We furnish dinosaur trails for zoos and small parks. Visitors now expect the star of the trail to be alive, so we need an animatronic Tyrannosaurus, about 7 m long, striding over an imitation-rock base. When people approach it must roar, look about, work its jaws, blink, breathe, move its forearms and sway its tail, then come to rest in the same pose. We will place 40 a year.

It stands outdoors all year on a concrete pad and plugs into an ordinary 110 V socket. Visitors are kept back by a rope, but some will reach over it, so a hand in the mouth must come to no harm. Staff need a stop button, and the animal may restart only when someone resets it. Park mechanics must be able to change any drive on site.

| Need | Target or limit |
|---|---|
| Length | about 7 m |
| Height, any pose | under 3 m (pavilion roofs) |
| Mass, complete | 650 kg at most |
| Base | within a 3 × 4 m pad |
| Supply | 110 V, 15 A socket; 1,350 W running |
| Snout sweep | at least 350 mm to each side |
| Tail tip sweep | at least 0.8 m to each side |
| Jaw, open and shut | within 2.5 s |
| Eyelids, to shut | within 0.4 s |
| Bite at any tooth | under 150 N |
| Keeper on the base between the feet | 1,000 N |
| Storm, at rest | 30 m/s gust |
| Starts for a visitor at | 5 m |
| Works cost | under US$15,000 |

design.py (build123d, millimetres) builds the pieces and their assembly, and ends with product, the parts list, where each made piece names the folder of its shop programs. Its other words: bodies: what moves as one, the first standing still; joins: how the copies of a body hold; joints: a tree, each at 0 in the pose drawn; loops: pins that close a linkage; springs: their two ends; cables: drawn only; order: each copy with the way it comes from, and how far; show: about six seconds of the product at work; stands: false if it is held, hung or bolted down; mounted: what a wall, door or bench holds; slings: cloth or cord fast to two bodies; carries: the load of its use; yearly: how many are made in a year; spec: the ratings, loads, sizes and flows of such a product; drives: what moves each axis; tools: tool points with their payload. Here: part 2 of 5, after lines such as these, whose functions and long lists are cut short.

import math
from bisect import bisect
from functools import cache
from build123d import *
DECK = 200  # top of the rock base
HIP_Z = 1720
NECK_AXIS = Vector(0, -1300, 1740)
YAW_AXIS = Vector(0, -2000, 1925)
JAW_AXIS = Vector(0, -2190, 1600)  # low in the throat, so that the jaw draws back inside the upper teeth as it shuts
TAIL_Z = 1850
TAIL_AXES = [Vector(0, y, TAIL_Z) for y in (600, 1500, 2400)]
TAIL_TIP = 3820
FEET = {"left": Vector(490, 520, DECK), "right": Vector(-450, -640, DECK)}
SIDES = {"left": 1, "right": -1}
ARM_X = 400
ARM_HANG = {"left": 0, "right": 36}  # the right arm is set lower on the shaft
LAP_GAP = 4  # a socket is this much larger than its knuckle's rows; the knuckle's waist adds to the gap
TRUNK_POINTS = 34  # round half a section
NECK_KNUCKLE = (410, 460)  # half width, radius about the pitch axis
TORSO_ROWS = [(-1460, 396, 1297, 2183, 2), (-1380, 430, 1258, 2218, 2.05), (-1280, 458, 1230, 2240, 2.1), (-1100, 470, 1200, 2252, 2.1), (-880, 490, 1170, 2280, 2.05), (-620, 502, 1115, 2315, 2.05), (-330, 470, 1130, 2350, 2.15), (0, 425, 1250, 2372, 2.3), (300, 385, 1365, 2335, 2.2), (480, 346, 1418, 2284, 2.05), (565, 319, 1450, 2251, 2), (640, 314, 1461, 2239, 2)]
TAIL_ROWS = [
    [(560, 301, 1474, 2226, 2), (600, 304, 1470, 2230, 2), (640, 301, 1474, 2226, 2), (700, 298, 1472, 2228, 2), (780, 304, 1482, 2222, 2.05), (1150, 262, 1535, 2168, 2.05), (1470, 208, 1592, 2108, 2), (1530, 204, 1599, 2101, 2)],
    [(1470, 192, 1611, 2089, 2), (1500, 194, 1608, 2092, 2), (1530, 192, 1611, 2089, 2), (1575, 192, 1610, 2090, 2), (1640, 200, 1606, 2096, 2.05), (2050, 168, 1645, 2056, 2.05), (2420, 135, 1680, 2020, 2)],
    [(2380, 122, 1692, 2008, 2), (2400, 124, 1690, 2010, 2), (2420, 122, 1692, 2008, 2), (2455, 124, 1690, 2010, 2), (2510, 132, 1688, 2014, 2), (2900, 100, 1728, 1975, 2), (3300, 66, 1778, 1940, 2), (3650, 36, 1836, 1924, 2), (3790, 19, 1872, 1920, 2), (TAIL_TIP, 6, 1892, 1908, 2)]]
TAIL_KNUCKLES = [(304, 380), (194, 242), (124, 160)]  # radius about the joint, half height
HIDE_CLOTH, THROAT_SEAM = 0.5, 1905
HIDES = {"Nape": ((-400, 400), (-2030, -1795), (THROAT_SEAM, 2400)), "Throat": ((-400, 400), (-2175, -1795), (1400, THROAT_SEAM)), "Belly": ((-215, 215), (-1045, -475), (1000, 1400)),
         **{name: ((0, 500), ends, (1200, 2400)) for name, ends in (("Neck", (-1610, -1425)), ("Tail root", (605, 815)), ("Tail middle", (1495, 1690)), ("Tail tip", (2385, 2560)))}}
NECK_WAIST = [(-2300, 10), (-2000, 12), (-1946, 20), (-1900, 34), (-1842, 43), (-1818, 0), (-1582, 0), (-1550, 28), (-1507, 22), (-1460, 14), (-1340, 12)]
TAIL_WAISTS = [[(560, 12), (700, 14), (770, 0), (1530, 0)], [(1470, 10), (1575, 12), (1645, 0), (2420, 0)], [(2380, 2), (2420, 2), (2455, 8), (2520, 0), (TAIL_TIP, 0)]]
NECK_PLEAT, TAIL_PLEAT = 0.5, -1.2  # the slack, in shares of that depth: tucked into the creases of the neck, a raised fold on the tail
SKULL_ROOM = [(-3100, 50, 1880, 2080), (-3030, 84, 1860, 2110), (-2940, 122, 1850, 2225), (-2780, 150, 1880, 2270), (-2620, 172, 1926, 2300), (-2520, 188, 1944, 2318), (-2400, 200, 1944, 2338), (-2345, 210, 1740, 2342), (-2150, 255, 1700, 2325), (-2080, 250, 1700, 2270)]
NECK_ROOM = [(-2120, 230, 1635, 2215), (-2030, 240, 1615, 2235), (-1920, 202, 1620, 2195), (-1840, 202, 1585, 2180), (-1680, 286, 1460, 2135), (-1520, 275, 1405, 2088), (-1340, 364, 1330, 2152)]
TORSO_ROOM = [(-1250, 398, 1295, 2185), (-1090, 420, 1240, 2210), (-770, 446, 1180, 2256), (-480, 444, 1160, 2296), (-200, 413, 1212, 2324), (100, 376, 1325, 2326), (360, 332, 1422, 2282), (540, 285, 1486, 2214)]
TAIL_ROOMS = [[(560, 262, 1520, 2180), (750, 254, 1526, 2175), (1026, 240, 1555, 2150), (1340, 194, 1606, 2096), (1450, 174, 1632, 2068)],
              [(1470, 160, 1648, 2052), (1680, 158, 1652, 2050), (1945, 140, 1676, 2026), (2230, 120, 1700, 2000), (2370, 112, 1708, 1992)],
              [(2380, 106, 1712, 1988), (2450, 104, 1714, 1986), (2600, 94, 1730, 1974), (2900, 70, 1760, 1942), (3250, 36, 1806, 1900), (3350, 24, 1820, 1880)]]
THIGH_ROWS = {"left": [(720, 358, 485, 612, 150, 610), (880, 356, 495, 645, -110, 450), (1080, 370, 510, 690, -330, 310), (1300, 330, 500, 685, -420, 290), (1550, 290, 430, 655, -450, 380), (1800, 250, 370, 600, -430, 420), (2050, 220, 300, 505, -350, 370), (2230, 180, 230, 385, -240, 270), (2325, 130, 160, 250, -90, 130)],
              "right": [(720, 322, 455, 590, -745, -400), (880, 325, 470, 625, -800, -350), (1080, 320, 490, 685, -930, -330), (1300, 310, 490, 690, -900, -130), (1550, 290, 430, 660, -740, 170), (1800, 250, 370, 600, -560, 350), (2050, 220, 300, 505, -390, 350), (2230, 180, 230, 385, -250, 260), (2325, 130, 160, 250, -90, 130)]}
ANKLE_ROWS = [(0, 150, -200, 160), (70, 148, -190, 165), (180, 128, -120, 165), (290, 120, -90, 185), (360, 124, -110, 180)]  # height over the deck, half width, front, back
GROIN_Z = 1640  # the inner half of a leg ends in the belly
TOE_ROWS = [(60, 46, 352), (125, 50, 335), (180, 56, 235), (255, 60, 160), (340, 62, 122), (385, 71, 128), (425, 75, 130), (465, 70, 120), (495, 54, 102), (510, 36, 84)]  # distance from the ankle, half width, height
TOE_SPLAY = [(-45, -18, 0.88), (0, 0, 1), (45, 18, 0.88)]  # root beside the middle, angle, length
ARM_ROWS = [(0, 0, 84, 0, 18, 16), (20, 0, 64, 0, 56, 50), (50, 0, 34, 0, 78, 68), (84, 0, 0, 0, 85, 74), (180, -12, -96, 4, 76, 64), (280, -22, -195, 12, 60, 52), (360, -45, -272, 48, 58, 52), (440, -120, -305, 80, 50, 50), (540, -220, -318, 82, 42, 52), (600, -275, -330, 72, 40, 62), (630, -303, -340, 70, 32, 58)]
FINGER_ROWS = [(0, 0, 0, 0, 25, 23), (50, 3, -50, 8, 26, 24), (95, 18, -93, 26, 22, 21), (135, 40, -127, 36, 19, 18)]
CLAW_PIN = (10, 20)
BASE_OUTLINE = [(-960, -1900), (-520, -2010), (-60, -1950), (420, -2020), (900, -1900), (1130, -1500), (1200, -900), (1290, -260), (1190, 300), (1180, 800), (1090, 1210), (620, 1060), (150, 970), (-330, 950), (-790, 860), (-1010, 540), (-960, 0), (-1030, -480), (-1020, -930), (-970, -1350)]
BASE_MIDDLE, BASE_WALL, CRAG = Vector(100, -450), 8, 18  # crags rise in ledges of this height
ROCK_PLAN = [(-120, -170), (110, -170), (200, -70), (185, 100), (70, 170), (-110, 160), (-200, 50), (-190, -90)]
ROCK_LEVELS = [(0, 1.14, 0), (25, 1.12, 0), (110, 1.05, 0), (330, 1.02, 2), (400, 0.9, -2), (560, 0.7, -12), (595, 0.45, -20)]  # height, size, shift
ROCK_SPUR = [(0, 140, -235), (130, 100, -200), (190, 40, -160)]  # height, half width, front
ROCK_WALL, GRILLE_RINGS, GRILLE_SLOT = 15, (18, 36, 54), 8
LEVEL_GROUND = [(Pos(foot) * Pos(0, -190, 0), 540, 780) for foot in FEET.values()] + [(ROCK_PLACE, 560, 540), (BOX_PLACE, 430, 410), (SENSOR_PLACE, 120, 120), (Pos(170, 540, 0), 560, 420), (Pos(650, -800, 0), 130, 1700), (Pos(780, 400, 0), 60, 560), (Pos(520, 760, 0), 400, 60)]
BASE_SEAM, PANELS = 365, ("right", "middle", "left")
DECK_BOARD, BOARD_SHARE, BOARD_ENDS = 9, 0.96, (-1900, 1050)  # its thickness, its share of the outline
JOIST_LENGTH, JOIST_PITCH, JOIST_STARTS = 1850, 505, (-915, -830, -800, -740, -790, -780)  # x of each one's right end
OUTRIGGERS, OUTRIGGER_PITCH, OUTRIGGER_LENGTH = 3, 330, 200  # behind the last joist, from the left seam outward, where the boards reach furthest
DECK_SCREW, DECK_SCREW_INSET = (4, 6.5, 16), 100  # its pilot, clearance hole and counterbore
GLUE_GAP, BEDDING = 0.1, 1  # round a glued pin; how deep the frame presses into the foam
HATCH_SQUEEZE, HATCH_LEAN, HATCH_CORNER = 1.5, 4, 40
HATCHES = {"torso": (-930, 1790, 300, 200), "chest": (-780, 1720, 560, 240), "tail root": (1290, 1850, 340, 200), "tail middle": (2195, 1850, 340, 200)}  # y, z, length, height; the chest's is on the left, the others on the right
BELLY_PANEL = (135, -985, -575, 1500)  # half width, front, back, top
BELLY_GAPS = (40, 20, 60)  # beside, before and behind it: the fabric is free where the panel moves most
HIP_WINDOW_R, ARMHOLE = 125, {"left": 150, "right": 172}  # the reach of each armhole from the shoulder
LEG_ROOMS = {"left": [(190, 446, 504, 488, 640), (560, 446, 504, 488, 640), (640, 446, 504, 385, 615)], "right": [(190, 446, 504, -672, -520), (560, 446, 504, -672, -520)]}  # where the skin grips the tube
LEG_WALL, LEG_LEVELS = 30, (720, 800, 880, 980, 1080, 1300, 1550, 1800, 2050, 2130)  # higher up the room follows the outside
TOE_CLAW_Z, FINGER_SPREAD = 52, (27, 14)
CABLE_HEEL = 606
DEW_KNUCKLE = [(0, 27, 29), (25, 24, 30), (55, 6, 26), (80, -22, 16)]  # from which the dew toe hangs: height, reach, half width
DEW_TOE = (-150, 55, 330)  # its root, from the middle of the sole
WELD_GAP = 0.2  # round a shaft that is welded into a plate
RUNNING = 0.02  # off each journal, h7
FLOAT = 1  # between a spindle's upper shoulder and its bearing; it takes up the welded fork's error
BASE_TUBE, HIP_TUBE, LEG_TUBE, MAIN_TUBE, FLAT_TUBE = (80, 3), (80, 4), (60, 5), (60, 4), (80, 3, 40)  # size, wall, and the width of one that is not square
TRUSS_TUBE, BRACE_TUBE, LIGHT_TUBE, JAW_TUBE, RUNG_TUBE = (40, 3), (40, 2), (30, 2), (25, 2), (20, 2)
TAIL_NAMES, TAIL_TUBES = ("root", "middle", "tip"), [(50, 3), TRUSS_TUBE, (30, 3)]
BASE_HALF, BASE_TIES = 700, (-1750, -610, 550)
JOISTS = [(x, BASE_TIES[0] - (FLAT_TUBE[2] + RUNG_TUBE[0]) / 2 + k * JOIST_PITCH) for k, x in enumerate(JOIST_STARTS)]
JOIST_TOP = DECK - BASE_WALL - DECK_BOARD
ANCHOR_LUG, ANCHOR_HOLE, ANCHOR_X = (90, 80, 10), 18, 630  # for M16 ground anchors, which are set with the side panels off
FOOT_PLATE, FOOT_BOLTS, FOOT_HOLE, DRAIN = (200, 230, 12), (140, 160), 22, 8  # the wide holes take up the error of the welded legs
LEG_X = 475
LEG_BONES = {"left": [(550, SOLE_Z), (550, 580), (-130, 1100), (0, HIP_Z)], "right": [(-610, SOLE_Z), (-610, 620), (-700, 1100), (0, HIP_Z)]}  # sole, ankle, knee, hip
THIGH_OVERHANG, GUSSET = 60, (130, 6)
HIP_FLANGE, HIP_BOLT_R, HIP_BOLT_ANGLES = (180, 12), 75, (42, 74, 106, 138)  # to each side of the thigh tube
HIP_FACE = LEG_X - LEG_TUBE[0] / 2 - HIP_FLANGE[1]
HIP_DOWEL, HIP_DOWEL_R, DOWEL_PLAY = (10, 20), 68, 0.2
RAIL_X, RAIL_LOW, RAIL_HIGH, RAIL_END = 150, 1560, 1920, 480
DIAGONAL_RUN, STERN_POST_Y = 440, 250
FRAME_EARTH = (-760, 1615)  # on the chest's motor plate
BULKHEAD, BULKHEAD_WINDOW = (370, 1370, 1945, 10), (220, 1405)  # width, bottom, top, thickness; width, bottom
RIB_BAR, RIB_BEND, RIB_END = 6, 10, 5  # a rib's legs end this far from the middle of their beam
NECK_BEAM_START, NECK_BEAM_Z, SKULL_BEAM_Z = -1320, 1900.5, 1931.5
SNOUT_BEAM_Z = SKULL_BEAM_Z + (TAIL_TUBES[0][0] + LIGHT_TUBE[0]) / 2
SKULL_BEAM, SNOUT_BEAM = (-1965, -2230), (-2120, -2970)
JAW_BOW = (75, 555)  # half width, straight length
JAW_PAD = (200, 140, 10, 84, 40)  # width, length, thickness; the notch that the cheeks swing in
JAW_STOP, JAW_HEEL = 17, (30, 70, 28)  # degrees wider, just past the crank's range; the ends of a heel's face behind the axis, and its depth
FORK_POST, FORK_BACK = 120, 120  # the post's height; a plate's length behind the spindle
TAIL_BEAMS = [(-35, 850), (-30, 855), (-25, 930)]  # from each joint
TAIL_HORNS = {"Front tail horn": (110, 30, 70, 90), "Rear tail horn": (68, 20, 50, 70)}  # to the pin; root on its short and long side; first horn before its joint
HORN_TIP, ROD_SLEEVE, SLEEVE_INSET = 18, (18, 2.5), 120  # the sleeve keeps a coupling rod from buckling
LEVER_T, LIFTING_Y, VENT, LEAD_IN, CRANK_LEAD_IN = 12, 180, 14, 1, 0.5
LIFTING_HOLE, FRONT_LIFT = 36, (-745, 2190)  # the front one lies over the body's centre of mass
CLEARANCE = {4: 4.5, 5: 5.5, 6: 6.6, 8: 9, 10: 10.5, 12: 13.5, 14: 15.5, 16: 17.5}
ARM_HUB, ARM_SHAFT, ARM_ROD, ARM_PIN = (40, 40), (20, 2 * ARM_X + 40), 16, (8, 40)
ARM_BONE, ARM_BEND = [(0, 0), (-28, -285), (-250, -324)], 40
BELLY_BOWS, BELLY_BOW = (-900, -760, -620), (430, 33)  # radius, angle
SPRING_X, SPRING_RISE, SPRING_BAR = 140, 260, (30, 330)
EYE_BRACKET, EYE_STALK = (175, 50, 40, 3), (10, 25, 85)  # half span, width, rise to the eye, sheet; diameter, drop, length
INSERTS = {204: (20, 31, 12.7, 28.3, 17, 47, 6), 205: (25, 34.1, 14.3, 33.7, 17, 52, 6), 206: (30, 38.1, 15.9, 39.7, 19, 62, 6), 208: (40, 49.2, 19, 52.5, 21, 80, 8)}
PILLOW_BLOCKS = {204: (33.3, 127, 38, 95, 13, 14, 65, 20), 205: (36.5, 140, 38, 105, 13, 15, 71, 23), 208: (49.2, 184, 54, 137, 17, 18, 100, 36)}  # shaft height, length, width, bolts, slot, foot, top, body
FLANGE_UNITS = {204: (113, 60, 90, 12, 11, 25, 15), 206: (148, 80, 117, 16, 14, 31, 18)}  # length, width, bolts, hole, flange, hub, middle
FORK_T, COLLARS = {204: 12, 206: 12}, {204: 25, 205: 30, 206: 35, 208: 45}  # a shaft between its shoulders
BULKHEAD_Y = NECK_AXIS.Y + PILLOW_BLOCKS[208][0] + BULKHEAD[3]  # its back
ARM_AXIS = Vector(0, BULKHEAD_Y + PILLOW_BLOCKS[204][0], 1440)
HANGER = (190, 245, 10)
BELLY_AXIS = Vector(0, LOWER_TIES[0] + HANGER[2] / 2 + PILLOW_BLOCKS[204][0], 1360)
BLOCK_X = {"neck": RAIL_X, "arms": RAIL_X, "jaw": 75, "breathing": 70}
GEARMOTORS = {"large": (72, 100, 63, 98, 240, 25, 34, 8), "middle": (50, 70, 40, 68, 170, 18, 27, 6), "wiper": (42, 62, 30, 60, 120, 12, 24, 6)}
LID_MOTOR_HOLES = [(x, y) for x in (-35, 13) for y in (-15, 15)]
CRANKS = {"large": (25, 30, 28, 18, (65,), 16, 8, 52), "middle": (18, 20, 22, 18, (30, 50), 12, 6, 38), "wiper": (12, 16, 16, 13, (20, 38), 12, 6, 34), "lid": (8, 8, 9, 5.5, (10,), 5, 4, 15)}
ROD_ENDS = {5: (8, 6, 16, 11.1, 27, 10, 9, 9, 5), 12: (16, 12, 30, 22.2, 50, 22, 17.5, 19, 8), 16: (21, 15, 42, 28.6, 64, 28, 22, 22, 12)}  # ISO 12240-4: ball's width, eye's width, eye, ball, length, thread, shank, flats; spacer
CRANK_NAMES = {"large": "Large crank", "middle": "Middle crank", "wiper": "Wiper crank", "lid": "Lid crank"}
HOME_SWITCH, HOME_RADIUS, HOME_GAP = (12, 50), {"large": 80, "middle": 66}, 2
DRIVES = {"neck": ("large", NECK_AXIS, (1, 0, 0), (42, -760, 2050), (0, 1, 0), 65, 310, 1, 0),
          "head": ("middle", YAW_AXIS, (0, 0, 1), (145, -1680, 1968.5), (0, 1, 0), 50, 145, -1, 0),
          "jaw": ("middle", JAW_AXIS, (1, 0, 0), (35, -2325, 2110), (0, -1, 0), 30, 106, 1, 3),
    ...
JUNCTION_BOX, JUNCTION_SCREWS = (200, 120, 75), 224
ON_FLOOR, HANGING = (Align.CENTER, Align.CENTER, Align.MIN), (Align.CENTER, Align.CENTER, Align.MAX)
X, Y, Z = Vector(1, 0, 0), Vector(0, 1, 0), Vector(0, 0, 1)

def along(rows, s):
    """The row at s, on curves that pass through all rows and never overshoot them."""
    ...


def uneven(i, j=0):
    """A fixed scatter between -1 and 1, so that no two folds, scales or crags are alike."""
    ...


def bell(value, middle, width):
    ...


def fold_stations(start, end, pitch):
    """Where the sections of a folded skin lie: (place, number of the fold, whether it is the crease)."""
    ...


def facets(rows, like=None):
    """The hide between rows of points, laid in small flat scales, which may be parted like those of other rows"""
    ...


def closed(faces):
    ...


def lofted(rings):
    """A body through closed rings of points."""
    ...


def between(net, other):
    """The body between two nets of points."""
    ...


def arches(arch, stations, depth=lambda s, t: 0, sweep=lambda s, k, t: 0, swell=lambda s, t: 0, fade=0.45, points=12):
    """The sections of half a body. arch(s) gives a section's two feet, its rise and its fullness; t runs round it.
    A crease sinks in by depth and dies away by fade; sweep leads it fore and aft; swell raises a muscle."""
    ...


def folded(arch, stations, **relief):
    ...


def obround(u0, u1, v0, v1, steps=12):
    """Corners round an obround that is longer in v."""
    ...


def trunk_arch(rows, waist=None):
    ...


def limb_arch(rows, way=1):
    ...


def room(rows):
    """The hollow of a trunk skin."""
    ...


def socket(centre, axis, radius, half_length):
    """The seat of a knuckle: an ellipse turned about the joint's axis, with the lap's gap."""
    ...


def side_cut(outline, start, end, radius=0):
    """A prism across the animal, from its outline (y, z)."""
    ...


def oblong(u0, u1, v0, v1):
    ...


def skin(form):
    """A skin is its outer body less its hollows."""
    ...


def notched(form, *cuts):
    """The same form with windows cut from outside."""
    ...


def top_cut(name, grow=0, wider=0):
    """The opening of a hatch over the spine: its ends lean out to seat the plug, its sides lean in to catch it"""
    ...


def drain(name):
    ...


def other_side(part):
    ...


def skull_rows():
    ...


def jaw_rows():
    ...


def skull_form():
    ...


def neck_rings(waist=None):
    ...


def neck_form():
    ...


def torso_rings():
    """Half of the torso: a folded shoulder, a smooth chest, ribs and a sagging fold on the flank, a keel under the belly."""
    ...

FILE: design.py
def hatch_cut(name, grow=0):
    y, z, length, height = HATCHES[name]
    return side_cut(oblong(y - length / 2 - grow, y + length / 2 + grow, z - height / 2 - grow, z + height / 2 + grow), 0, 600, HATCH_CORNER + grow)


def belly_cut(beside=0, before=0, behind=0):
    half, front, back, top = BELLY_PANEL
    return side_cut(oblong(front - before, back + behind, 1000, top), -half - beside, half + beside)


@cache
def torso_form():
    hollows = [room(TORSO_ROOM), socket(NECK_AXIS, (1, 0, 0), *NECK_KNUCKLE[::-1]) & side_cut(oblong(-1500, -1225, 1200, 2300), -500, 500),
               socket(TAIL_AXES[0], (0, 0, 1), *TAIL_KNUCKLES[0]), belly_cut(*BELLY_GAPS), top_cut("back"), top_cut("rump"), drain("belly")]
    return lofted(torso_rings()), hollows


def torso_side(side):
    """With the openings for the shoulder, which swings in its own, and for the hip beam."""
    swing = [Vector(0, 0, -ARMHOLE[side]).rotate(Axis.X, ARM_HANG[side] - 6 + a) for a in (-60, -20, 20, 68)]
    with BuildPart() as armhole:
        with BuildSketch(Plane.YZ.offset(ARM_X - 80)):
            with Locations((ARM_AXIS.Y, ARM_AXIS.Z)):
                Circle(ARM_ROWS[3][4] + 2 * LAP_GAP)
                Polygon((0, 30), *[(p.Y, p.Z) for p in swing], align=None)
        extrude(amount=300)
        with Locations(side_on(*ARM_AXIS)):
            Cylinder(ARM_SHAFT[0] / 2 + LAP_GAP, ARM_X, align=ON_FLOOR)
    return notched(torso_form(), armhole.part, side_cut(oblong(-HIP_WINDOW_R, HIP_WINDOW_R, HIP_Z - HIP_WINDOW_R, HIP_Z + HIP_WINDOW_R), 200, 600), hatch_cut("torso" if side == "right" else "chest"))


def make_torso_skin_left():
    return skin(torso_side("left"))


def make_torso_skin_right():
    return other_side(skin(torso_side("right")))


def belly_form():
    half = torso_form()[0] & belly_cut()
    return half.fuse(half.mirror(Plane.YZ)), [room(TORSO_ROOM)]


def make_belly_skin():
    return skin(belly_form())


def tail_rings(k, waist=None):
    rows = TAIL_ROWS[k]
    stations = [(r[0], 0, False) for r in rows[:3]] + (fold_stations(rows[3][0], rows[-1][0], 105) if k < 2 else fold_stations(rows[3][0], rows[-2][0], 95) + [(TAIL_TIP, 0, False)])
    return arches(trunk_arch(rows, waist), stations, depth=lambda s, t: 16 - s / 300, sweep=lambda s, k, t: 12 * math.sin(3 * t + 2 * k), points=TRUNK_POINTS)


@cache
def tail_form(k):
    return lofted(tail_rings(k, TAIL_WAISTS[k])), [room(TAIL_ROOMS[k])] + ([socket(TAIL_AXES[k + 1], (0, 0, 1), *TAIL_KNUCKLES[k + 1])] if k < 2 else [])


def make_tail_root_skin_left():
    return skin(tail_form(0))


def make_tail_root_skin_right():
    return other_side(skin(notched(tail_form(0), hatch_cut("tail root"))))


def make_tail_middle_skin_left():
    return skin(tail_form(1))


def make_tail_middle_skin_right():
    return other_side(skin(notched(tail_form(1), hatch_cut("tail middle"))))


def make_tail_tip_skin_left():
    return skin(tail_form(2))


def make_tail_tip_skin_right():
    return other_side(make_tail_tip_skin_left())


def hatch_form(name):
    """A plug of skin, a little larger than its opening in the side"""
    outer, hollows = tail_form(TAIL_NAMES.index(name.split()[1])) if name.startswith("tail") else torso_form()
    return outer & hatch_cut(name, HATCH_SQUEEZE), hollows


def top_hatch_form(name):
    """The same over the spine: for the drives of jaw and lids, of the head, of the neck, and for the tail's and the junction box"""
    form, rows = {"crown": (skull_form, SKULL_ROOM), "neck": (neck_form, NECK_ROOM)}.get(name, (torso_form, TORSO_ROOM))
    half = form()[0] & top_cut(name, HATCH_SQUEEZE)
    return half.fuse(other_side(half)), [room(rows)]


def make_crown_hatch():
    return skin(top_hatch_form("crown"))


def make_back_hatch():
    return skin(top_hatch_form("back"))


def make_rump_hatch():
    return skin(top_hatch_form("rump"))


def make_neck_hatch():
    return skin(top_hatch_form("neck"))


def make_chest_hatch():
    return skin(hatch_form("chest"))


def make_torso_hatch():
    return other_side(skin(hatch_form("torso")))


def make_tail_root_hatch():
    return other_side(skin(hatch_form("tail root")))


def make_tail_middle_hatch():
    return other_side(skin(hatch_form("tail middle")))


def abreast(ring, other):
    """The points of a section that lie at the same angles as those of another."""
    def angles(points):
        return [math.atan2(p.X, (points[0].Z + points[-1].Z) / 2 - p.Z) for p in points]
    own = angles(ring)
    spans = [(min(bisect(own, a), len(own) - 1), a) for a in angles(other)]
    return [ring[k - 1] + (ring[k] - ring[k - 1]) * (a - own[k - 1]) / (own[k] - own[k - 1]) for k, a in spans]


def hide_net(name):
    """What a piece of fabric lies on, in sections from front to back: the skin before the joint, the folds over it, the skin behind it."""
    start, end = HIDES[name][1]

    def within(rings, front, back):
        return [ring for ring in rings if front < ring[0].Y < back]

    def pleated(full, waisted, share):
        return [ring if k % 3 else [p + (q - p) * share for p, q in zip(ring, crease)] for k, (ring, crease) in enumerate(zip(full, waisted))]

    neck = pleated(neck_rings(), neck_rings(NECK_WAIST), NECK_PLEAT * (name == "Neck"))
    if name == "Belly":
        rings = [ring[:8] for ring in within(torso_rings(), start - 90, end + 90)]
    elif name == "Neck":
        rings = within(neck, start - 90, TORSO_ROWS[0][0] - 5) + within(torso_rings(), start, end + 70)
    elif name.startswith("Tail"):
        k = TAIL_NAMES.index(name.split()[1])
        rings = within(tail_rings(k - 1) if k else torso_rings(), start - 70, end) + within(pleated(tail_rings(k), tail_rings(k, TAIL_WAISTS[k]), TAIL_PLEAT)[3:], start, end + 70)
    else:
        head = [list(column) for column in zip(*jaw_rows()[::-1], *skull_rows())][-3 if name == "Nape" else -10:]
        rings = head + [abreast(ring, head[-1]) for ring in within(neck, YAW_AXIS.Y + 40, end + 90)]
        count = 1 + max(sum((p.Z > THROAT_SEAM) == (name == "Nape") for p in ring) for ring in rings)
        if name == "Nape":
            return [ring[-count:] + [Vector(-p.X, p.Y, p.Z) for p in ring[-2:-count - 1:-1]] for ring in rings]
        rings = [ring[:count] for ring in rings]
    return [[Vector(-p.X, p.Y, p.Z) for p in ring[:0:-1]] + ring for ring in rings] if HIDES[name][0][0] else rings


@cache
def hide(name):
    """Its hems are glued down on both skins; between them it stretches and folds."""
    net = hide_net(name)

    def heading(line, k):
        near = line[max(k - 1, 0):k + 2]
        return sum(((b - a).normalized() for a, b in zip(near, near[1:])), Vector())

    def outside(i, j):
        lift = heading([ring[j] for ring in net], i).cross(heading(net[i], j)).normalized() * HIDE_CLOTH
        return net[i][j] + Vector(lift.X * (net[i][j].X != 0), lift.Y, lift.Z)

    sides, ends, heights = HIDES[name]
    with BuildPart() as cloth:
        add(between(net, [[outside(i, j) for j in range(len(net[0]))] for i in range(len(net))]))
        add(side_cut(oblong(*ends, *heights), sides[0] or -1, sides[1]), mode=Mode.INTERSECT)
    return cloth.part


def make_nape_hide():
    return hide("Nape")


def make_throat_hide():
    return hide("Throat")


def make_belly_hide():
    return hide("Belly")


def make_neck_hide_left():
    return hide("Neck")


def make_neck_hide_right():
    return other_side(hide("Neck"))


def make_tail_root_hide_left():
    return hide("Tail root")


def make_tail_root_hide_right():
    return other_side(hide("Tail root"))


def make_tail_middle_hide_left():
    return hide("Tail middle")


def make_tail_middle_hide_right():
    return other_side(hide("Tail middle"))


def make_tail_tip_hide_left():
    return hide("Tail tip")


def make_tail_tip_hide_right():
    return other_side(hide("Tail tip"))


# ================================================================ legs and arms (the right ones are drawn on the left, then mirrored)
def leg_rows(side):
    x, y = abs(FEET[side].X), FEET[side].Y
    return [(DECK + z, x - half, x, x + half, y + front, y + back) for z, half, front, back in ANKLE_ROWS] + THIGH_ROWS[side]


def ankle_stations():
    return [(DECK + r[0], 0, False) for r in ANKLE_ROWS]


def leg_stations():
    return ankle_stations()[:-1] + fold_stations(DECK + ANKLE_ROWS[-1][0], GROIN_Z, 90) + [(z, 12, False) for z in (1720, 1800, 1880, 1965, 2050, 2120, 2180, 2230, 2280, 2325)]


def leg_half(side, way, stations):
    def arch(s):
        z, inner, parting, outer, front, back = along(leg_rows(side), s)
        return Vector(parting, front, z), Vector(parting, back, z), Vector((outer if way > 0 else inner) - parting, 0, 0), 2.2
    return folded(arch, stations, depth=lambda s, t: 3 + 4 * bell(s, 900, 450), sweep=lambda s, k, t: 16 * math.sin(3 * t + 1.7 * k) * (0 < k < 12), points=18 if way > 0 else 14)


def leg_room(side):
    """Longest on the seam between the halves."""
    rings, turns = [], [math.radians(7.5 + 15 * k) for k in range(24)]
    for z, inner, outer, front, back in LEG_ROOMS[side]:
        seam, half = along(leg_rows(side), z)[2], (outer - inner) / 2
        rings.append([Vector(seam + u / half * (outer - seam if u > 0 else seam - inner), y, z) for u, y in obround(-half, half, front, back)])
    for level in LEG_LEVELS:
        z, inner, seam, outer, front, back = along(leg_rows(side), level)
        rings.append([Vector(seam + math.cos(t) * ((outer - seam if math.cos(t) > 0 else seam - inner) - LEG_WALL), (front + back + math.sin(t) * (back - front - 3 * LEG_WALL)) / 2, z) for t in turns])
    return lofted(rings)


@cache
def leg_form(side, way):
    """The outer (way = 1) or inner half of a leg; the thigh lies on the torso."""
    outer, torso = leg_half(side, way, [s for s in leg_stations() if way > 0 or s[0] <= GROIN_Z]), torso_form()[0]
    if way > 0:
        return outer, [leg_room(side), torso]
    x, y, z = Vector(abs(FEET[side].X), FEET[side].Y, DECK) + Vector(DEW_TOE)
    knuckle = lofted([[Vector(u, v, z + up) for v, u in obround(y - half, y + half, x - reach, x + 75, steps=6)] for up, reach, half in DEW_KNUCKLE])
    heel_notch = side_cut(oblong(CABLE_HEEL - 16, CABLE_HEEL + 16, DECK - 1, DECK + 40), 300, LEG_X)  # for the motion cable
    return outer.fuse(knuckle).cut(torso, *[heel_notch] * (side == "left")), [leg_room(side)]


def make_left_leg_outer_skin():
    return skin(leg_form("left", 1))


def make_left_leg_inner_skin():
    return skin(leg_form("left", -1))


def make_right_leg_outer_skin():
    return other_side(skin(leg_form("right", 1)))


def make_right_leg_inner_skin():
    return other_side(skin(leg_form("right", -1)))


def toe_frames():
    return [(Pos(x, 0, 0) * Rot(0, 0, angle), length) for x, angle, length in TOE_SPLAY]


def toe_claw_places():
    return [frame * Location(Plane((0, -TOE_ROWS[-1][0] * length, TOE_CLAW_Z), x_dir=(0, 0, -1), z_dir=(0, -1, 0))) for frame, length in toe_frames()]


@cache
def toes_form():
    """Three banded toes that run up the front of the ankle."""
    toes = []
    for frame, length in toe_frames():
        def arch(s):
            _, half, height = along(TOE_ROWS, s)
            return Vector(-half, -s * length, 0), Vector(half, -s * length, 0), Vector(0, 0, height), 2.6
        stations = fold_stations(TOE_ROWS[0][0], TOE_ROWS[4][0], 26) + [(r[0], 0, False) for r in TOE_ROWS[5:]]
        toes.append(folded(arch, stations, depth=lambda s, t: 10 * bell(t, math.pi / 2, 0.7), fade=0, points=10).moved(frame))
    ankle = [leg_half("left", way, ankle_stations()).moved(Pos(-FEET["left"])) for way in (1, -1)]
    return toes[1].fuse(toes[0], toes[2]), ankle


def make_toes():
    return skin(notched(toes_form(), *bores("Toes")))


def limb_end(rows, way=1):
    """The end face of an arm or finger: z points out of it, x to the side that the fingers curl to."""
    _, y, z, lean, _, _ = rows[-1]
    return Pos(0, y, z) * Rot(-way * lean, 0, 0) * Location(Plane((0, 0, 0), x_dir=(0, 1, 0), z_dir=(0, 0, -1)))


@cache
def arm_form(inner):
    """Half an arm, bedded on its rod; the inner half lets the shaft in."""
    stations = [(s, 0, False) for s in (0, 8, 20, 35, 50, 67)] + fold_stations(ARM_ROWS[3][0], ARM_ROWS[-1][0], 45)
    with BuildPart() as bed:
        with Locations(Rot(0, 90, 0)):
            Cylinder(ARM_HUB[0] / 2 + 12, ARM_HUB[1] + 4)
            if inner:
                Cylinder(ARM_SHAFT[0] / 2 + 1, 200)
        add(side_cut(arm_groove(), -ARM_ROD / 2, ARM_ROD / 2))
    return folded(limb_arch(ARM_ROWS), stations, depth=lambda s, t: 3, points=10), [bed.part]


def arm_groove():
    a, b, c = (Vector(0, *p) for p in ARM_BONE)
    c += (c - b).normalized() * 5
    first, last = ((q - p).normalized().rotate(Axis.X, 90) * (ARM_ROD / 2 + 8) for p, q in ((a, b), (b, c)))
    corner = (first + last) * first.length ** 2 / (first + last).dot(first)
    return [(p.Y, p.Z) for p in (first, b + corner, c + last, c - last, b - corner, -first)]


def make_left_arm_outer_skin():
    return skin(arm_form(False))


def make_left_arm_inner_skin():
    return other_side(make_right_arm_inner_skin())


def make_right_arm_outer_skin():
    return other_side(make_left_arm_outer_skin())


def make_right_arm_inner_skin():
    return skin(arm_form(True))


def finger_body():
    halves = arches(limb_arch(FINGER_ROWS, -1), fold_stations(0, FINGER_ROWS[-1][0], 24), depth=lambda s, t: 0.5 + 3.5 * bell(t, 0, 1.4), fade=0, points=8)
    return lofted([half + [Vector(-p.X, p.Y, p.Z) for p in half[-2:0:-1]] for half in halves])


def make_finger():
    return skin((finger_body(), bores("Finger")))


# ================================================================ rockwork
def stone_rings(plan, levels, rough=0):
    """One outline at several heights (z, size, shift); but for the first side, the corners at the middle heights stray up and down by rough."""
    return [[Vector(x * size + shift, y * size, z + rough * uneven(i) * (i > 1 and 1 < k < len(levels) - 2)) for i, (x, y) in enumerate(plan)] for k, (z, size, shift) in enumerate(levels)]


def crag_height(p):
    """Ledges of slate, level where something stands or lies on the base."""
    for place, width, length in LEVEL_GROUND:
        local = Plane(place).to_local_coords(p)
        if abs(local.X) < width / 2 + 60 and abs(local.Y) < length / 2 + 60:
            return 0
    wave = math.sin(p.X / 130 + 2 * math.sin(p.Y / 210)) + math.sin(p.Y / 85 + 2 * math.sin(p.X / 260))
    return CRAG * (max(round(wave + 0.6), 0) + 0.3 * (1 + uneven(round(p.X), round(p.Y))))


@cache
def base_form():
    rim, steps = [Vector(p) - BASE_MIDDLE for p in BASE_OUTLINE], 6
    plan = [tuple((a + (b - a) * j / steps) * (1 + 0.014 * uneven(k, j)))[:2] for k, (a, b) in enumerate(zip(rim, rim[1:] + rim[:1])) for j in range(steps)]

    def rings(levels):
        return [[p + BASE_MIDDLE for p in ring] for ring in stone_rings(plan, levels)]

    cliff = [ring + ring[:1] for ring in rings([(0, 1.07, 0), (70, 1.06, 0), (85, 1.04, 0), (150, 1.03, 0), (DECK, 1, 0)])]
    wide, long, edge = 4 * steps, 6 * steps, cliff[-1]
    front, left, back, right = edge[:wide + 1], edge[wide:wide + long + 1], edge[wide + long:2 * wide + long + 1][::-1], edge[2 * wide + long:][::-1]

    def deck(i, j):
        u, v = i / wide, j / long
        p = front[i] * (1 - v) + back[i] * v + (right[j] - front[0] * (1 - v) - back[0] * v) * (1 - u) + (left[j] - front[-1] * (1 - v) - back[-1] * v) * u
        inner = 0 < i < wide and 0 < j < long
        return p + Vector(0, 16 * (-1) ** j, crag_height(p)) * inner

    top = [[deck(i, j) for i in range(wide + 1)] for j in range(long + 1)]
    hollow = rings([(-1, 1.056, 0), (62, 1.046, 0), (78, 1.027, 0), (144, 1.017, 0), (DECK - BASE_WALL, 0.985, 0)])
    return closed(facets(cliff) + facets(top) + [Face(Wire.make_polygon(cliff[0][:-1]))]), [lofted(hollow)]


def deck_screws(k):
    """Where a panel is screwed to the joists."""
    return [(x + DECK_SCREW_INSET + k * (JOIST_LENGTH / 2 - DECK_SCREW_INSET), y) for x, y in JOISTS]


def panel_sides(k):
    return (-2000, -BASE_SEAM, BASE_SEAM, 2000)[k:k + 2]


def leg_slots():
    """Each side panel slides off over its leg's tube."""
    with BuildPart() as slots:
        with Locations(*[(way * LEG_X, LEG_BONES[side][0][0] + 15, DECK) for side, way in SIDES.items()]):
            Box(2 * (LEG_X - BASE_SEAM), 120, 100)
    return slots.part


def base_panel(k):
    """The base is parted inside both legs. Its side panels come off for the ground anchors and the bolts of the feet"""
    outer, hollows = base_form()
    with BuildPart() as panel:
        add(outer & side_cut(oblong(-3000, 3000, -10, 400), *panel_sides(k)))
        add(leg_slots(), mode=Mode.SUBTRACT)
        with Locations(*deck_screws(k)):
            Hole(DECK_SCREW[2] / 2)
    return panel.part, hollows


def deck_board(k):
    with BuildPart() as board:
        with BuildSketch():
            Polygon(*[tuple(BASE_MIDDLE + (Vector(p) - BASE_MIDDLE) * BOARD_SHARE)[:2] for p in BASE_OUTLINE], align=None)
            Polygon(*oblong(*panel_sides(k), *BOARD_ENDS), align=None, mode=Mode.INTERSECT)
            with Locations(*deck_screws(k)):
                Circle(DECK_SCREW[1] / 2, mode=Mode.SUBTRACT)
        extrude(amount=DECK_BOARD, dir=Z)
        add(leg_slots().moved(Pos(0, 0, -DECK)), mode=Mode.SUBTRACT)
    return board.part


def make_deck_board_right():
    return deck_board(0)


def make_deck_board_middle():
    return deck_board(1)


def make_deck_board_left():
    return deck_board(2)


def make_rock_base_right():
    return skin(base_panel(0))


def make_rock_base_middle():
    return skin(base_panel(1))


def make_rock_base_left():
    return skin(base_panel(2))


def rock_inside_levels():
    thinner = ROCK_WALL / -ROCK_PLAN[0][1]
    return [(min(z, ROCK_LEVELS[-1][0] - ROCK_WALL), size - thinner, shift) for z, size, shift in ROCK_LEVELS]


def grille_plane():
    """The inside of the rock's brow, where the loudspeaker sits; z points into the rock."""
    low, high = ((ring[0] + ring[1]) / 2 for ring in stone_rings(ROCK_PLAN, rock_inside_levels()[4:6]))
    return Plane((low + high) / 2, x_dir=X, z_dir=(high - low).cross(X))


def rock_form():
    outer, hollow = (lofted(stone_rings(ROCK_PLAN, levels, 45)) for levels in (ROCK_LEVELS, rock_inside_levels()))
    spur, spur_room = (lofted([[Vector(u * (half - wall), y, z - wall * (z > 0)) for u, y in ((-1, -120), (-0.7, front + wall), (0.7, front + wall), (1, -120))] for z, half, front in ROCK_SPUR]) for wall in (0, ROCK_WALL))
    cable_gap = side_cut(oblong(20, 60, -1, 20), 150, 300)
    return outer.fuse(spur), [hollow, spur_room, cable_gap]


def grille_slots():
    with BuildPart() as slots:
        with BuildSketch(Plane(grille_plane().origin + Y * 30, x_dir=X, z_dir=-Y)):
            for radius in GRILLE_RINGS[::-1]:
                Circle(radius + GRILLE_SLOT / 2)
                Circle(radius - GRILLE_SLOT / 2, mode=Mode.SUBTRACT)
            for turn in (0, 90):
                Rectangle(2 * GRILLE_RINGS[-1] + 20, GRILLE_SLOT, rotation=turn, mode=Mode.SUBTRACT)
        extrude(amount=200)
    return slots.part


def make_speaker_rock():
    return skin(notched(rock_form(), grille_slots()))


# ================================================================ linkages
def turned(vector, axis, angle):
    return vector.rotate(Axis((0, 0, 0), axis), angle)


def at(origin, z=Z, x=None):
    """A place from its origin and the ways of its z and x."""
    return Location(Plane(origin, x_dir=x, z_dir=z))


def side_on(x, y=0, z=0):
    """The place of a plate that is drawn in side view; its thickness runs along +x."""
    return at((x, y, z), X, Y)


def lever_turn(pivot, pin, way, anchor, span):
    """How far a lever turns from where it is drawn until its pin lies at span from the anchor."""
    arm, base = pin - pivot, anchor - pivot
    drawn = math.atan2(base.cross(arm).dot(way), base.dot(arm))
    return math.degrees(math.copysign(math.acos((arm.length ** 2 + base.length ** 2 - span ** 2) / (2 * arm.length * base.length)), drawn) - drawn)


def outward(turns):
    return [math.floor(10 * min(turns)) / 10, math.ceil(10 * max(turns)) / 10]


@cache
def linkage(name):
    """A crank and rocker as drawn: the lever's pivot, its pin, the crank's pin, the rod's length and the link's range."""
    _, axis, way, centre, _, throw, lever, side, turn = DRIVES[name]
    way, centre = Vector(way), Vector(centre)
    pivot = axis + way * (centre - axis).dot(way)
    span, swing = centre - pivot, math.asin(throw / lever)
    reach = lever * math.cos(swing)
    rod = round(math.sqrt(span.length ** 2 - reach ** 2))
    pin = pivot + turned(span.normalized(), way, side * math.degrees(math.acos(reach / span.length)) + turn) * lever
    gap = pin - centre
    crank_pin = centre + turned(gap.normalized(), way, math.degrees(math.acos((gap.length ** 2 + throw ** 2 - rod ** 2) / (2 * gap.length * throw)))) * throw
    return pivot, pin, crank_pin, rod, outward([lever_turn(pivot, pin, way, centre, rod + end * throw) for end in (-1, 1)])


def lever_pin(name):
    """In side view, from the pivot."""
    pivot, pin, *_ = linkage(name)
    return (pin - pivot).Y, (pin - pivot).Z


def motor_place(name):
    size, _, way, centre, to_motor, *_ = DRIVES[name]
    return at(Vector(centre) - Vector(way) * CRANKS[size][-1], way, -Vector(to_motor))


def home_place(name):
    """A home switch lies under the tip of its crank when the figure stands at rest."""
    size, _, way, centre, *_ = DRIVES[name]
    return at(motor_place(name).position + (linkage(name)[2] - Vector(centre)).normalized() * HOME_RADIUS[size], way)


def motor_screws(size):
    if size == "lid":
        return 4, LID_MOTOR_HOLES
    half, screw = GEARMOTORS[size][-2:]
    return screw, [(x, y) for x in (-half, half) for y in (-half, half)]


def tail_horns(k):
    """The roots of the two horns of a coupling rod, and the way of their pins. The rod crosses the tail, so the next segment turns the same way."""
    way, z = (Z, TAIL_Z + TAIL_TUBES[1][0] / 2) if k == 0 else (-Z, TAIL_Z - TAIL_TUBES[2][0] / 2)
    ahead = list(TAIL_HORNS.values())[k][3]
    return Vector((MAIN_TUBE, TAIL_TUBES[0])[k][0] / 2, TAIL_AXES[k].Y - ahead, z), Vector(-TAIL_TUBES[k + 1][0] / 2, TAIL_AXES[k + 1].Y, z), way

def coupling_pins(k):
    (front, back, _), reach = tail_horns(k), list(TAIL_HORNS.values())[k][0]
    return front + X * reach, back - X * reach


def coupling_span(k):
    front, back = coupling_pins(k)
    return (back - front).length


def arm_back(side):
    """The way of the pin through an arm's hub."""
    return turned(X.cross(Vector(0, *ARM_BONE[1]).normalized()), X, ARM_HANG[side])


def tail_range(k):
    if k == 0:
        return [-end for end in linkage("tail")[4][::-1]]
    front, back = coupling_pins(k - 1)
    before, pivot = (Vector(0, axis.Y, front.Z) for axis in TAIL_AXES[k - 1:k + 1])
    return outward([lever_turn(pivot, back, Z, before + turned(front - before, Z, -end), (back - front).length) for end in tail_range(k - 1)])


def lid_coupling():
    """A rod crosses from the left lid's lower pin to the right lid's upper one, so that both shut together. Gives the pins, the right lid's pivot and its range."""
    pivot, pin, *_, ends = linkage("eyelid")
    left, right, other = pivot * 2 - pin, Vector(-pin.X, pin.Y, pin.Z), Vector(-pivot.X, pivot.Y, pivot.Z)
    return left, right, other, outward([lever_turn(other, right, Y, pivot + turned(left - pivot, Y, end), (right - left).length) for end in ends])


def stud_length(span, thread):
    length, depth = ROD_ENDS[thread][4:6]
    return round(span - 2 * length + 1.6 * depth)


def leg_tubes(side):
    """Foot, shin and thigh: start, way, length and the mitres at both ends."""
    joints = [Vector(SIDES[side] * LEG_X, y, z) for y, z in LEG_BONES[side]]
    runs = [b - a for a, b in zip(joints, joints[1:])]
    leans = [math.degrees(math.atan2(run.Y, run.Z)) for run in runs]
    bends = [0, (leans[1] - leans[0]) / 2, (leans[2] - leans[1]) / 2, 0]
    return [(joints[k], runs[k].normalized(), runs[k].length + THIGH_OVERHANG * (k == 2), bends[k], -bends[k + 1]) for k in range(3)]


def rib_moves(row, x, top, bottom):
    """Half a hoop with a leg at each end, from the frame's side at x, top round to x, bottom: feed, bend, radius."""
    _, width, low, high = row
    radius = width + BEDDING - RIB_BAR / 2
    rise = math.sqrt((radius - RIB_BEND) ** 2 - (x + RIB_BAR / 2 + RIB_BEND) ** 2)
    arc = math.degrees(math.asin(rise / (radius - RIB_BEND)))
    return [(high - width + rise - top, 180 - arc, RIB_BEND), (0, arc, radius), (high - low - 2 * width, arc, radius), (0, 180 - arc, RIB_BEND), (bottom - (low + width - rise), 0, 0)]


def arm_moves():
    a, b, c = (Vector(p) for p in ARM_BONE)
    bend = (b - a).get_angle(c - b)
    corner = ARM_BEND * math.tan(math.radians(bend / 2))
    return [((b - a).length - ARM_HUB[0] / 2 - corner, bend, ARM_BEND), ((c - b).length - corner, 0, 0)]


def jaw_heel():
    """When a hand or a gale pulls the jaw open against its gas spring, this heel on each cheek lands flat under the bearing pad"""
    (start, end, depth), pad = JAW_HEEL, PILLOW_BLOCKS[205][0]
    return [tuple(turned(Vector(p), Z, -JAW_STOP))[:2] for p in ((end, pad - depth), (end, pad), (start, pad))]


def fork_gap(name):
    return {"head": FORK_POST, "tail": FORK_POST, "tail middle": TAIL_TUBES[0][0], "tail tip": TAIL_TUBES[1][0]}[name]


def spindle_size(name, insert):
    shoulder = fork_gap(name) / 2 + FORK_T[insert] + FLANGE_UNITS[insert][6] - INSERTS[insert][2] - FLOAT / 2
    return INSERTS[insert][0], COLLARS[insert], shoulder, math.ceil(shoulder + INSERTS[insert][1] + 1)


def shaft_size(name, insert):
    shoulder = BLOCK_X[name] - INSERTS[insert][2]
    return INSERTS[insert][0], COLLARS[insert], shoulder, math.ceil(shoulder + INSERTS[insert][1] + 1)


# ================================================================ cutting lists
TRUSS_GAP = RAIL_HIGH - RAIL_LOW - TRUSS_TUBE[0]
DIAGONAL_LEAN = math.degrees(math.atan2(DIAGONAL_RUN, TRUSS_GAP))
TUBES = {  # section, length, mitres
    "Base rail": (FLAT_TUBE, JOISTS[-1][1] - JOISTS[0][1] + RUNG_TUBE[0], 0, 0),
    "Base tie": (BASE_TUBE, 2 * BASE_HALF - FLAT_TUBE[2], 0, 0),
    "Front base tie": (FLAT_TUBE, 2 * BASE_HALF - FLAT_TUBE[2], 0, 0),
    "Deck joist": (RUNG_TUBE, JOIST_LENGTH, 0, 0),
    "Deck outrigger": (RUNG_TUBE, OUTRIGGER_LENGTH, 0, 0),
    "Deck post": (RUNG_TUBE, JOIST_TOP - RUNG_TUBE[0], 0, 0),
    **{f"{side.title()} {bone} tube": (LEG_TUBE, *cut[2:]) for side in SIDES for bone, cut in zip(("foot", "shin", "thigh"), leg_tubes(side))},
    "Hip beam": (HIP_TUBE, 2 * (HIP_FACE - HIP_FLANGE[1]), 0, 0),
    "Torso rail": (TRUSS_TUBE, RAIL_END - BULKHEAD_Y, 0, 0),
    "Torso post": (TRUSS_TUBE, TRUSS_GAP, 0, 0),
    "Torso tie": (BRACE_TUBE, 2 * RAIL_X - TRUSS_TUBE[0], 0, 0),
    "Junction tie": (TRUSS_TUBE, 2 * RAIL_X - TRUSS_TUBE[0], 0, 0),
    "Cable rung": (RUNG_TUBE, 2 * RAIL_X - TRUSS_TUBE[0], 0, 0),
    "Torso diagonal": (BRACE_TUBE, math.hypot(DIAGONAL_RUN, TRUSS_GAP), DIAGONAL_LEAN, DIAGONAL_LEAN),
    "Upper hip post": (FLAT_TUBE, RAIL_HIGH - HIP_Z - (TRUSS_TUBE[0] + HIP_TUBE[0]) / 2, 0, 0),
    "Lower hip post": (FLAT_TUBE, HIP_Z - RAIL_LOW - (TRUSS_TUBE[0] + HIP_TUBE[0]) / 2, 0, 0),
    "Fork post": (MAIN_TUBE, FORK_POST, 0, 0),
    "Neck beam": (MAIN_TUBE, NECK_BEAM_START - YAW_AXIS.Y - FORK_BACK, 0, 0),
    "Skull beam": (TAIL_TUBES[0], SKULL_BEAM[0] - SKULL_BEAM[1], 0, 0),
    "Snout beam": (LIGHT_TUBE, SNOUT_BEAM[0] - SNOUT_BEAM[1], 0, 0),
    "Jaw post": (TAIL_TUBES[0], SKULL_BEAM_Z - TAIL_TUBES[0][0] / 2 - JAW_AXIS.Z - PILLOW_BLOCKS[205][0] - JAW_PAD[2], 0, 0),
    "Jaw cross tube": (JAW_TUBE, 2 * JAW_BOW[0] + JAW_TUBE[0] + 10, 0, 0),
    **{f"Tail {name} beam": (section, end - start, 0, 0) for name, section, (start, end) in zip(TAIL_NAMES, TAIL_TUBES, TAIL_BEAMS)}}
SLEEVES = {f"{name} coupling sleeve": round(coupling_span(k)) - 2 * SLEEVE_INSET for k, name in enumerate(("Front", "Rear"))}
SHAFTS = {  # journal, collar, half length between the shoulders and in all
    "Neck shaft": shaft_size("neck", 208), "Jaw shaft": shaft_size("jaw", 205), "Belly shaft": shaft_size("breathing", 204),
    "Large spindle": spindle_size("head", 206), "Middle spindle": spindle_size("tail middle", 204), "Small spindle": spindle_size("tail tip", 204)}
SPINES = {"Torso": (TORSO_ROOM[1:7], RAIL_X + TRUSS_TUBE[0] / 2, RAIL_HIGH - 12, RAIL_LOW + 12), "Neck": (NECK_ROOM[3:6:2], MAIN_TUBE[0] / 2, NECK_BEAM_Z + RIB_END, NECK_BEAM_Z - RIB_END),
          "Snout": (SKULL_ROOM[2:5], LIGHT_TUBE[0] / 2, SNOUT_BEAM_Z + RIB_END, SNOUT_BEAM_Z - RIB_END),
          **{f"Tail {name}": (rows[1 + (name == "tip"):4], size / 2, TAIL_Z + RIB_END, TAIL_Z - RIB_END) for name, rows, (size, _) in zip(TAIL_NAMES, TAIL_ROOMS, TAIL_TUBES)}}
RIBS = {f"{spine} rib {letter}": (row, *root) for spine, (rows, *root) in SPINES.items() for letter, row in zip("ABCDEF", rows)}
BENT = {  # square bar or tube: size, wall, moves
    **{name: (RIB_BAR, 0, rib_moves(*rib)) for name, rib in RIBS.items()},
    "Arm rod": (ARM_ROD, 0, arm_moves()),
    "Jaw bow": (*JAW_TUBE, [(JAW_BOW[1], 180, JAW_BOW[0]), (JAW_BOW[1], 0, 0)]),
    "Belly bow": (RIB_BAR, 0, [(12, BELLY_BOW[1], BELLY_BOW[0]), (12, 0, 0)])}
MOTOR_PLATES = {  # plane of the drawing, thickness, outline, drives
    "Neck motor plate": (Plane.YZ, 10, [(-920, 1940), (-600, 1940), (-600, 1975), (-700, 2115), (-710, 2228), (-780, 2228), (-850, 2115), (-920, 1975)], ["neck"]),
    "Head motor plate": (Plane.XY, 6, [(-22, -1760), (226, -1745), (226, -1635), (-22, -1590)], ["head"]),
    "Jaw motor plate": (Plane.YZ, 6, [(-2385, 1986.5), (-2235, 1986.5), (-2235, 2150), (-2290, 2202), (-2385, 2202)], ["jaw"]),
    "Lid motor plate": (Plane.XZ, 6, [(-10, 2202), (10, 2202), (62, 2240), (62, 2292), (-10, 2292)], ["eyelid"]),
    "Chest motor plate": (Plane.YZ, 6, [(-1055, 1580), (-605, 1580), (-510, 1635), (-510, 1725), (-620, 1725), (-680, 1650), (-850, 1650), (-900, 1725), (-1000, 1725)], ["arms", "breathing"]),
    "Tail motor plate": (Plane.XY, 10, [(-20, 440), (-20, 300), (-130, 270), (-130, 230), (130, 230), (130, 400), (30, 440)], ["tail"])}
PLATES = ["Anchor lug", "Foot plate", "Sole plate", "Hip flange", "Thigh flange", "Left knee gusset", "Right knee gusset", "Bulkhead", "Belly hanger", "Jaw bearing pad", "Large fork plate", "Small fork plate",
          "Neck cheek", "Jaw cheek", "Belly keel", "Head lever", "Arm lever", "Tail lever", *TAIL_HORNS, "Spring lug", "Spring gusset", "Lifting eye"]
NECK_CHEEK = [(45, -45), (45, 60), (22, 335), (-28, 335), (-45, 200), (-200, 180), (-200, 140), (-45, -45)]
JAW_CHEEK = [(28, -28), *jaw_heel(), (-20, 28), (-65, 16), (-115, 32), (-166, 104), (-220, 76), (-188, 14), (-118, -40)]


def on_plate(name, place, x=0, y=0):
    p = MOTOR_PLATES[name][0].to_local_coords((place * Pos(x, y)).position)
    return p.X, p.Y


def tapped(points, thread, thickness, kind="tap"):
    return [((x, y, thickness), (0, 0, -1), thread, thickness, kind) for x, y in points]


def grid(width, length, x=0, y=0):
    return [(x + i * width / 2, y + j * length / 2) for i in (-1, 1) for j in (-1, 1)]


def hip_bolts():
    return [(HIP_BOLT_R * math.cos(math.radians(angle)), side * HIP_BOLT_R * math.sin(math.radians(angle))) for side in (1, -1) for angle in HIP_BOLT_ANGLES]


def hip_dowels():
    return [(way * HIP_DOWEL_R, 0) for way in (1, -1)]


def across_tube(section, z, diameter):
    return [((section[0] / 2, 0, z), (-1, 0, 0), diameter, section[0], "drill")]


HOLES = {  # drilled in a jig: mouth, way, diameter, depth, kind
    "Deck joist": [((RUNG_TUBE[0] / 2, 0, x - JOISTS[0][0]), (-1, 0, 0), DECK_SCREW[0], RUNG_TUBE[1], "drill") for k in range(len(PANELS)) for x, _ in deck_screws(k)[:1]],
    **{f"{side.title()} foot tube": across_tube(LEG_TUBE, 2 * DRAIN, DRAIN) for side in SIDES},
    "Hip flange": tapped(hip_bolts(), 12, HIP_FLANGE[1]) + tapped(hip_dowels(), HIP_DOWEL[0], HIP_FLANGE[1], "drill"),
    "Thigh flange": tapped(hip_dowels(), HIP_DOWEL[0] + DOWEL_PLAY, HIP_FLANGE[1], "drill"),
    "Junction tie": [((TRUSS_TUBE[0] / 2, 0, TUBES["Junction tie"][1] / 2 + way * JUNCTION_SCREWS / 2), (-1, 0, 0), 4, TRUSS_TUBE[1], "tap") for way in (-1, 1)],
    "Bulkhead": tapped(grid(2 * BLOCK_X["arms"], PILLOW_BLOCKS[204][3], y=ARM_AXIS.Z), 10, BULKHEAD[3]),
    "Belly hanger": tapped(grid(2 * BLOCK_X["breathing"], PILLOW_BLOCKS[204][3], y=BELLY_AXIS.Z), 10, HANGER[2]),
    "Jaw bearing pad": tapped(grid(2 * BLOCK_X["jaw"], PILLOW_BLOCKS[205][3]), 10, JAW_PAD[2]),
    "Small fork plate": tapped([(way * FLANGE_UNITS[204][2] / 2, 0) for way in (-1, 1)], 10, FORK_T[204]),
    "Neck cheek": tapped([lever_pin("neck")], 16, LEVER_T),
    "Jaw cheek": tapped([lever_pin("jaw")], 12, LEVER_T),
    "Belly keel": tapped([lever_pin("breathing")], 12, LEVER_T),
    **{piece: tapped([(DRIVES[name][6], 0)], 12, LEVER_T) for piece, name in (("Head lever", "head"), ("Arm lever", "arms"), ("Tail lever", "tail"))},
    **{name: tapped([(reach, 0)], 12, LEVER_T) for name, (reach, *_) in TAIL_HORNS.items()},
    **{name: tapped([on_plate(name, home_place(drives[0]))], HOME_SWITCH[0], t, "fine tap") for name, (_, t, _, drives) in MOTOR_PLATES.items() if DRIVES[drives[0]][0] in HOME_RADIUS},
    "Skull beam": across_tube(TAIL_TUBES[0], SKULL_BEAM[0] - YAW_AXIS.Y, COLLARS[206]),
    **{f"Tail {name} beam": across_tube(section, -start, COLLARS[insert]) for name, section, (start, _), insert in zip(TAIL_NAMES, TAIL_TUBES, TAIL_BEAMS, (206, 204, 204))},
    "Arm hub": [((0, 0, ARM_HUB[1]), (0, 0, -1), ARM_SHAFT[0], ARM_HUB[1], "ream"), ((ARM_HUB[0] / 2, 0, ARM_HUB[1] / 2), (-1, 0, 0), ARM_PIN[0], ARM_HUB[0], "drill")],
    "Arm shaft": [(out * ARM_SHAFT[0] / 2 + Z * (ARM_SHAFT[1] / 2 + way * ARM_X), -out, ARM_PIN[0], ARM_SHAFT[0], "drill") for side, way in SIDES.items() for out in [Vector(arm_back(side).Y, arm_back(side).Z)]],
    "Eye bracket": [((way * EYE_BRACKET[0], 0, EYE_BRACKET[2] + EYE_BRACKET[3] - EYE_STALK[1]), (-way, 0, 0), CLEARANCE[EYE_STALK[0]], EYE_BRACKET[3], "drill") for way in (1, -1)],
    **{name: [(place.position, -Plane(place).z_dir, CLAW_PIN[0] + 2 * GLUE_GAP, CLAW_PIN[1] + 2, "blind") for place in places] for name, places in (("Toes", toe_claw_places()), ("Finger", [limb_end(FINGER_ROWS, -1)]))},
    **{name: [((0, CRANKS[size][2], CRANKS[size][1] / 2), (0, -1, 0), CRANKS[size][6], CRANKS[size][2] - CRANKS[size][0] / 4, "tap")] for size, name in CRANK_NAMES.items()}}
HOLES["Tail motor plate"] += tapped([on_plate("Tail motor plate", motor_place("tail"), *p) for p in motor_screws("middle")[1]], CLEARANCE[6], MOTOR_PLATES["Tail motor plate"][1], "drill")  # too narrow for the laser


def bores(name):
    return [Solid.make_cylinder(diameter / 2, depth + 2, Plane(Vector(mouth) - Vector(way) * 2, z_dir=way)) for mouth, way, diameter, depth, _ in HOLES[name]]


# ================================================================ frame pieces
def square_section(size, wall, width=None):
    width = width or size
    with BuildSketch() as section:
        if wall:
            RectangleRounded(size, width, 1.5 * wall)
            RectangleRounded(size - 2 * wall, width - 2 * wall, 0.5 * wall, mode=Mode.SUBTRACT)
        else:
            Rectangle(size, width)
    return section.sketch


def sawn(name):
    (size, *rest), length, start, end = TUBES[name]
    with BuildPart() as tube:
        extrude(square_section(size, *rest).moved(Pos(0, 0, -size)), amount=length + 2 * size)
        split(bisect_by=Plane((0, 0, 0), z_dir=turned(Z, Y, -start)), keep=Keep.TOP)
        split(bisect_by=Plane((0, 0, length), z_dir=turned(Z, Y, -end)), keep=Keep.BOTTOM)
        if name in HOLES:
            add(bores(name), mode=Mode.SUBTRACT)
    return tube.part


def bent(name):
    """It starts at the origin along +y and bends toward +x."""
    size, wall, moves = BENT[name]
    here, heading = Vector(), Y
    with BuildPart() as bar:
        with BuildLine() as path:
            for feed, angle, radius in moves:
                if feed:
                    here = Line(here, here + heading * feed) @ 1
                if angle:
                    here, heading = JernArc(here, heading, radius, -angle) @ 1, turned(heading, Z, -angle)
        sweep(Plane.XZ * square_section(size, wall), path.wire())
    return bar.part


def plate(outline, thickness, corner=0, holes=(), window=None, name=None):
    """Laser-cut: an outline with rounded corners, round holes (x, y, diameter), a window, and the drilled holes of that name."""
    with BuildPart() as flat:
        with BuildSketch() as blank:
            Polygon(*outline, align=None)
            if corner:
                fillet(blank.vertices(), corner)
            if window:
                add(window, mode=Mode.SUBTRACT)
            for x, y, diameter in holes:
                with Locations((x, y)):
                    Circle(diameter / 2, mode=Mode.SUBTRACT)
        extrude(amount=thickness, dir=Z)
        if name in HOLES:
            add(bores(name), mode=Mode.SUBTRACT)
    return flat.part


def link_outline(hub, tip, length):
    """Two round ends joined by tangents, the tip at x = length."""
    lean = math.asin((hub - tip) / length)
    s, c = math.sin(lean), math.cos(lean)
    with BuildSketch() as outline:
        with BuildLine():
            ThreePointArc((hub * s, hub * c), (-math.copysign(hub, length), 0), (hub * s, -hub * c))
            ThreePointArc((length + tip * s, tip * c), (length + math.copysign(tip, length), 0), (length + tip * s, -tip * c))
            for side in (1, -1):
                Line((hub * s, side * hub * c), (length + tip * s, side * tip * c))
        make_face()
    return outline.sketch


def round_bar(diameter, length, lead_in=0):
    with BuildPart() as bar:
        Cylinder(diameter / 2, length, align=ON_FLOOR)
        if lead_in:
            chamfer(bar.edges().filter_by(GeomType.CIRCLE), lead_in)
    return bar.part


def shaft(name):
    journal, collar, shoulder, half = SHAFTS[name]
    with BuildPart() as bar:
        Cylinder((journal - RUNNING) / 2, 2 * half)
        chamfer(bar.edges().filter_by(GeomType.CIRCLE), LEAD_IN)
        Cylinder(collar / 2, 2 * shoulder)
    return bar.part


def make_anchor_lug():
    length, width, thickness = ANCHOR_LUG
    return plate(oblong(0, length, -width / 2, width / 2), thickness, 6, [(length - 35, 0, ANCHOR_HOLE)])


def foot_outline():
    return oblong(-FOOT_PLATE[0] / 2, FOOT_PLATE[0] / 2, -FOOT_PLATE[1] / 2, FOOT_PLATE[1] / 2)


def make_foot_plate():
    return plate(foot_outline(), FOOT_PLATE[2], 20, [(x, y, FOOT_HOLE) for x, y in grid(*FOOT_BOLTS)])


def make_sole_plate():
    return plate(foot_outline(), FOOT_PLATE[2], 20, [(x, y, FOOT_HOLE) for x, y in grid(*FOOT_BOLTS)] + [(0, 0, VENT)])


def make_hip_flange():
    with BuildPart() as flange:
        Cylinder(HIP_FLANGE[0] / 2, HIP_FLANGE[1], align=ON_FLOOR)
        Hole(VENT / 2)
        add(bores("Hip flange"), mode=Mode.SUBTRACT)
    return flange.part


def make_thigh_flange():
    with BuildPart() as flange:
        Cylinder(HIP_FLANGE[0] / 2, HIP_FLANGE[1], align=ON_FLOOR)
        with Locations(*hip_bolts()):
            Hole(CLEARANCE[12] / 2)
        add(bores("Thigh flange"), mode=Mode.SUBTRACT)
    return flange.part


def knee_gusset(side):
    """It fills the hollow of the knee; drawn in side view, from the knee."""
    (_, shin, *_), (_, thigh, *_) = leg_tubes(side)[1:]
    down, up = Vector(-shin.Y, -shin.Z), Vector(thigh.Y, thigh.Z)
    inside = (down + up).normalized() * (LEG_TUBE[0] / 2 / math.sin(math.radians(down.get_angle(up) / 2)))
    return plate([tuple(inside + way * run)[:2] for way, run in ((down, 15), (down, GUSSET[0]), (up, GUSSET[0]), (up, 15))], GUSSET[1])


def make_left_knee_gusset():
    return knee_gusset("left")


def make_right_knee_gusset():
    return knee_gusset("right")


def make_bulkhead():
    (width, bottom, top, thickness), (gap, sill) = BULKHEAD, BULKHEAD_WINDOW
    half = [(width / 2, bottom), (width / 2, top), (gap / 2, top), (gap / 2, sill)]
    bolts = grid(2 * BLOCK_X["neck"], PILLOW_BLOCKS[208][3], y=NECK_AXIS.Z)
    return plate(half + [(-x, z) for x, z in half[::-1]], thickness, 10, [(x, z, CLEARANCE[14]) for x, z in bolts], name="Bulkhead")


def make_belly_hanger():
    width, height, thickness = HANGER
    top = RAIL_LOW - TRUSS_TUBE[0] / 2
    half = [(45, top - 50), (45, top - height), (width / 2, top - height), (width / 2, top)]
    return plate(half + [(-x, z) for x, z in half[::-1]], thickness, 8, name="Belly hanger")


def make_jaw_bearing_pad():
    width, length, thickness, gap, depth = JAW_PAD
    half = [(gap / 2, depth - length / 2), (gap / 2, -length / 2), (width / 2, -length / 2), (width / 2, length / 2)]
    return plate(half + [(-x, y) for x, y in half[::-1]], thickness, 8, name="Jaw bearing pad")


def fork_plate(name, insert, root, holes=()):
    """The spindle slides in through the slot, which opens toward +y."""
    half, slot, nose = FLANGE_UNITS[insert][0] / 2 + 3, COLLARS[insert] / 2 + 4, FLANGE_UNITS[insert][1] / 2
    side = [(root, -FORK_BACK), (half, -18), (half, 16), (slot + 16, nose), (slot, nose), (slot, -slot)]
    return plate(side + [(-x, y) for x, y in side[::-1]], FORK_T[insert], 7, holes, name=name)


def make_large_fork_plate():
    return fork_plate("Large fork plate", 206, 38, [(way * FLANGE_UNITS[206][2] / 2, 0, CLEARANCE[14]) for way in (-1, 1)])


def make_small_fork_plate():
    return fork_plate("Small fork plate", 204, 14)


def motor_plate(name):
    _, thickness, outline, drives = MOTOR_PLATES[name]
    holes = []
    for drive in drives:
        size, place = DRIVES[drive][0], motor_place(drive)
        screw, pattern = motor_screws(size)
        holes += [(*on_plate(name, place), CRANKS[size][0] + 8)] + [(*on_plate(name, place, *p), CLEARANCE[screw]) for p in pattern]
    if "neck" in drives:
        holes.append((*FRONT_LIFT, LIFTING_HOLE))
    if "arms" in drives:
        holes.append((*FRAME_EARTH, CLEARANCE[5]))
    return plate(outline, thickness, 4, holes, name=name)


def make_neck_cheek():
    return plate(NECK_CHEEK, LEVER_T, 15, [(0, 0, COLLARS[208] + 2 * WELD_GAP), (0, SPRING_RISE, SPRING_BAR[0] + 2 * WELD_GAP), (-45, 75, 64)], name="Neck cheek")
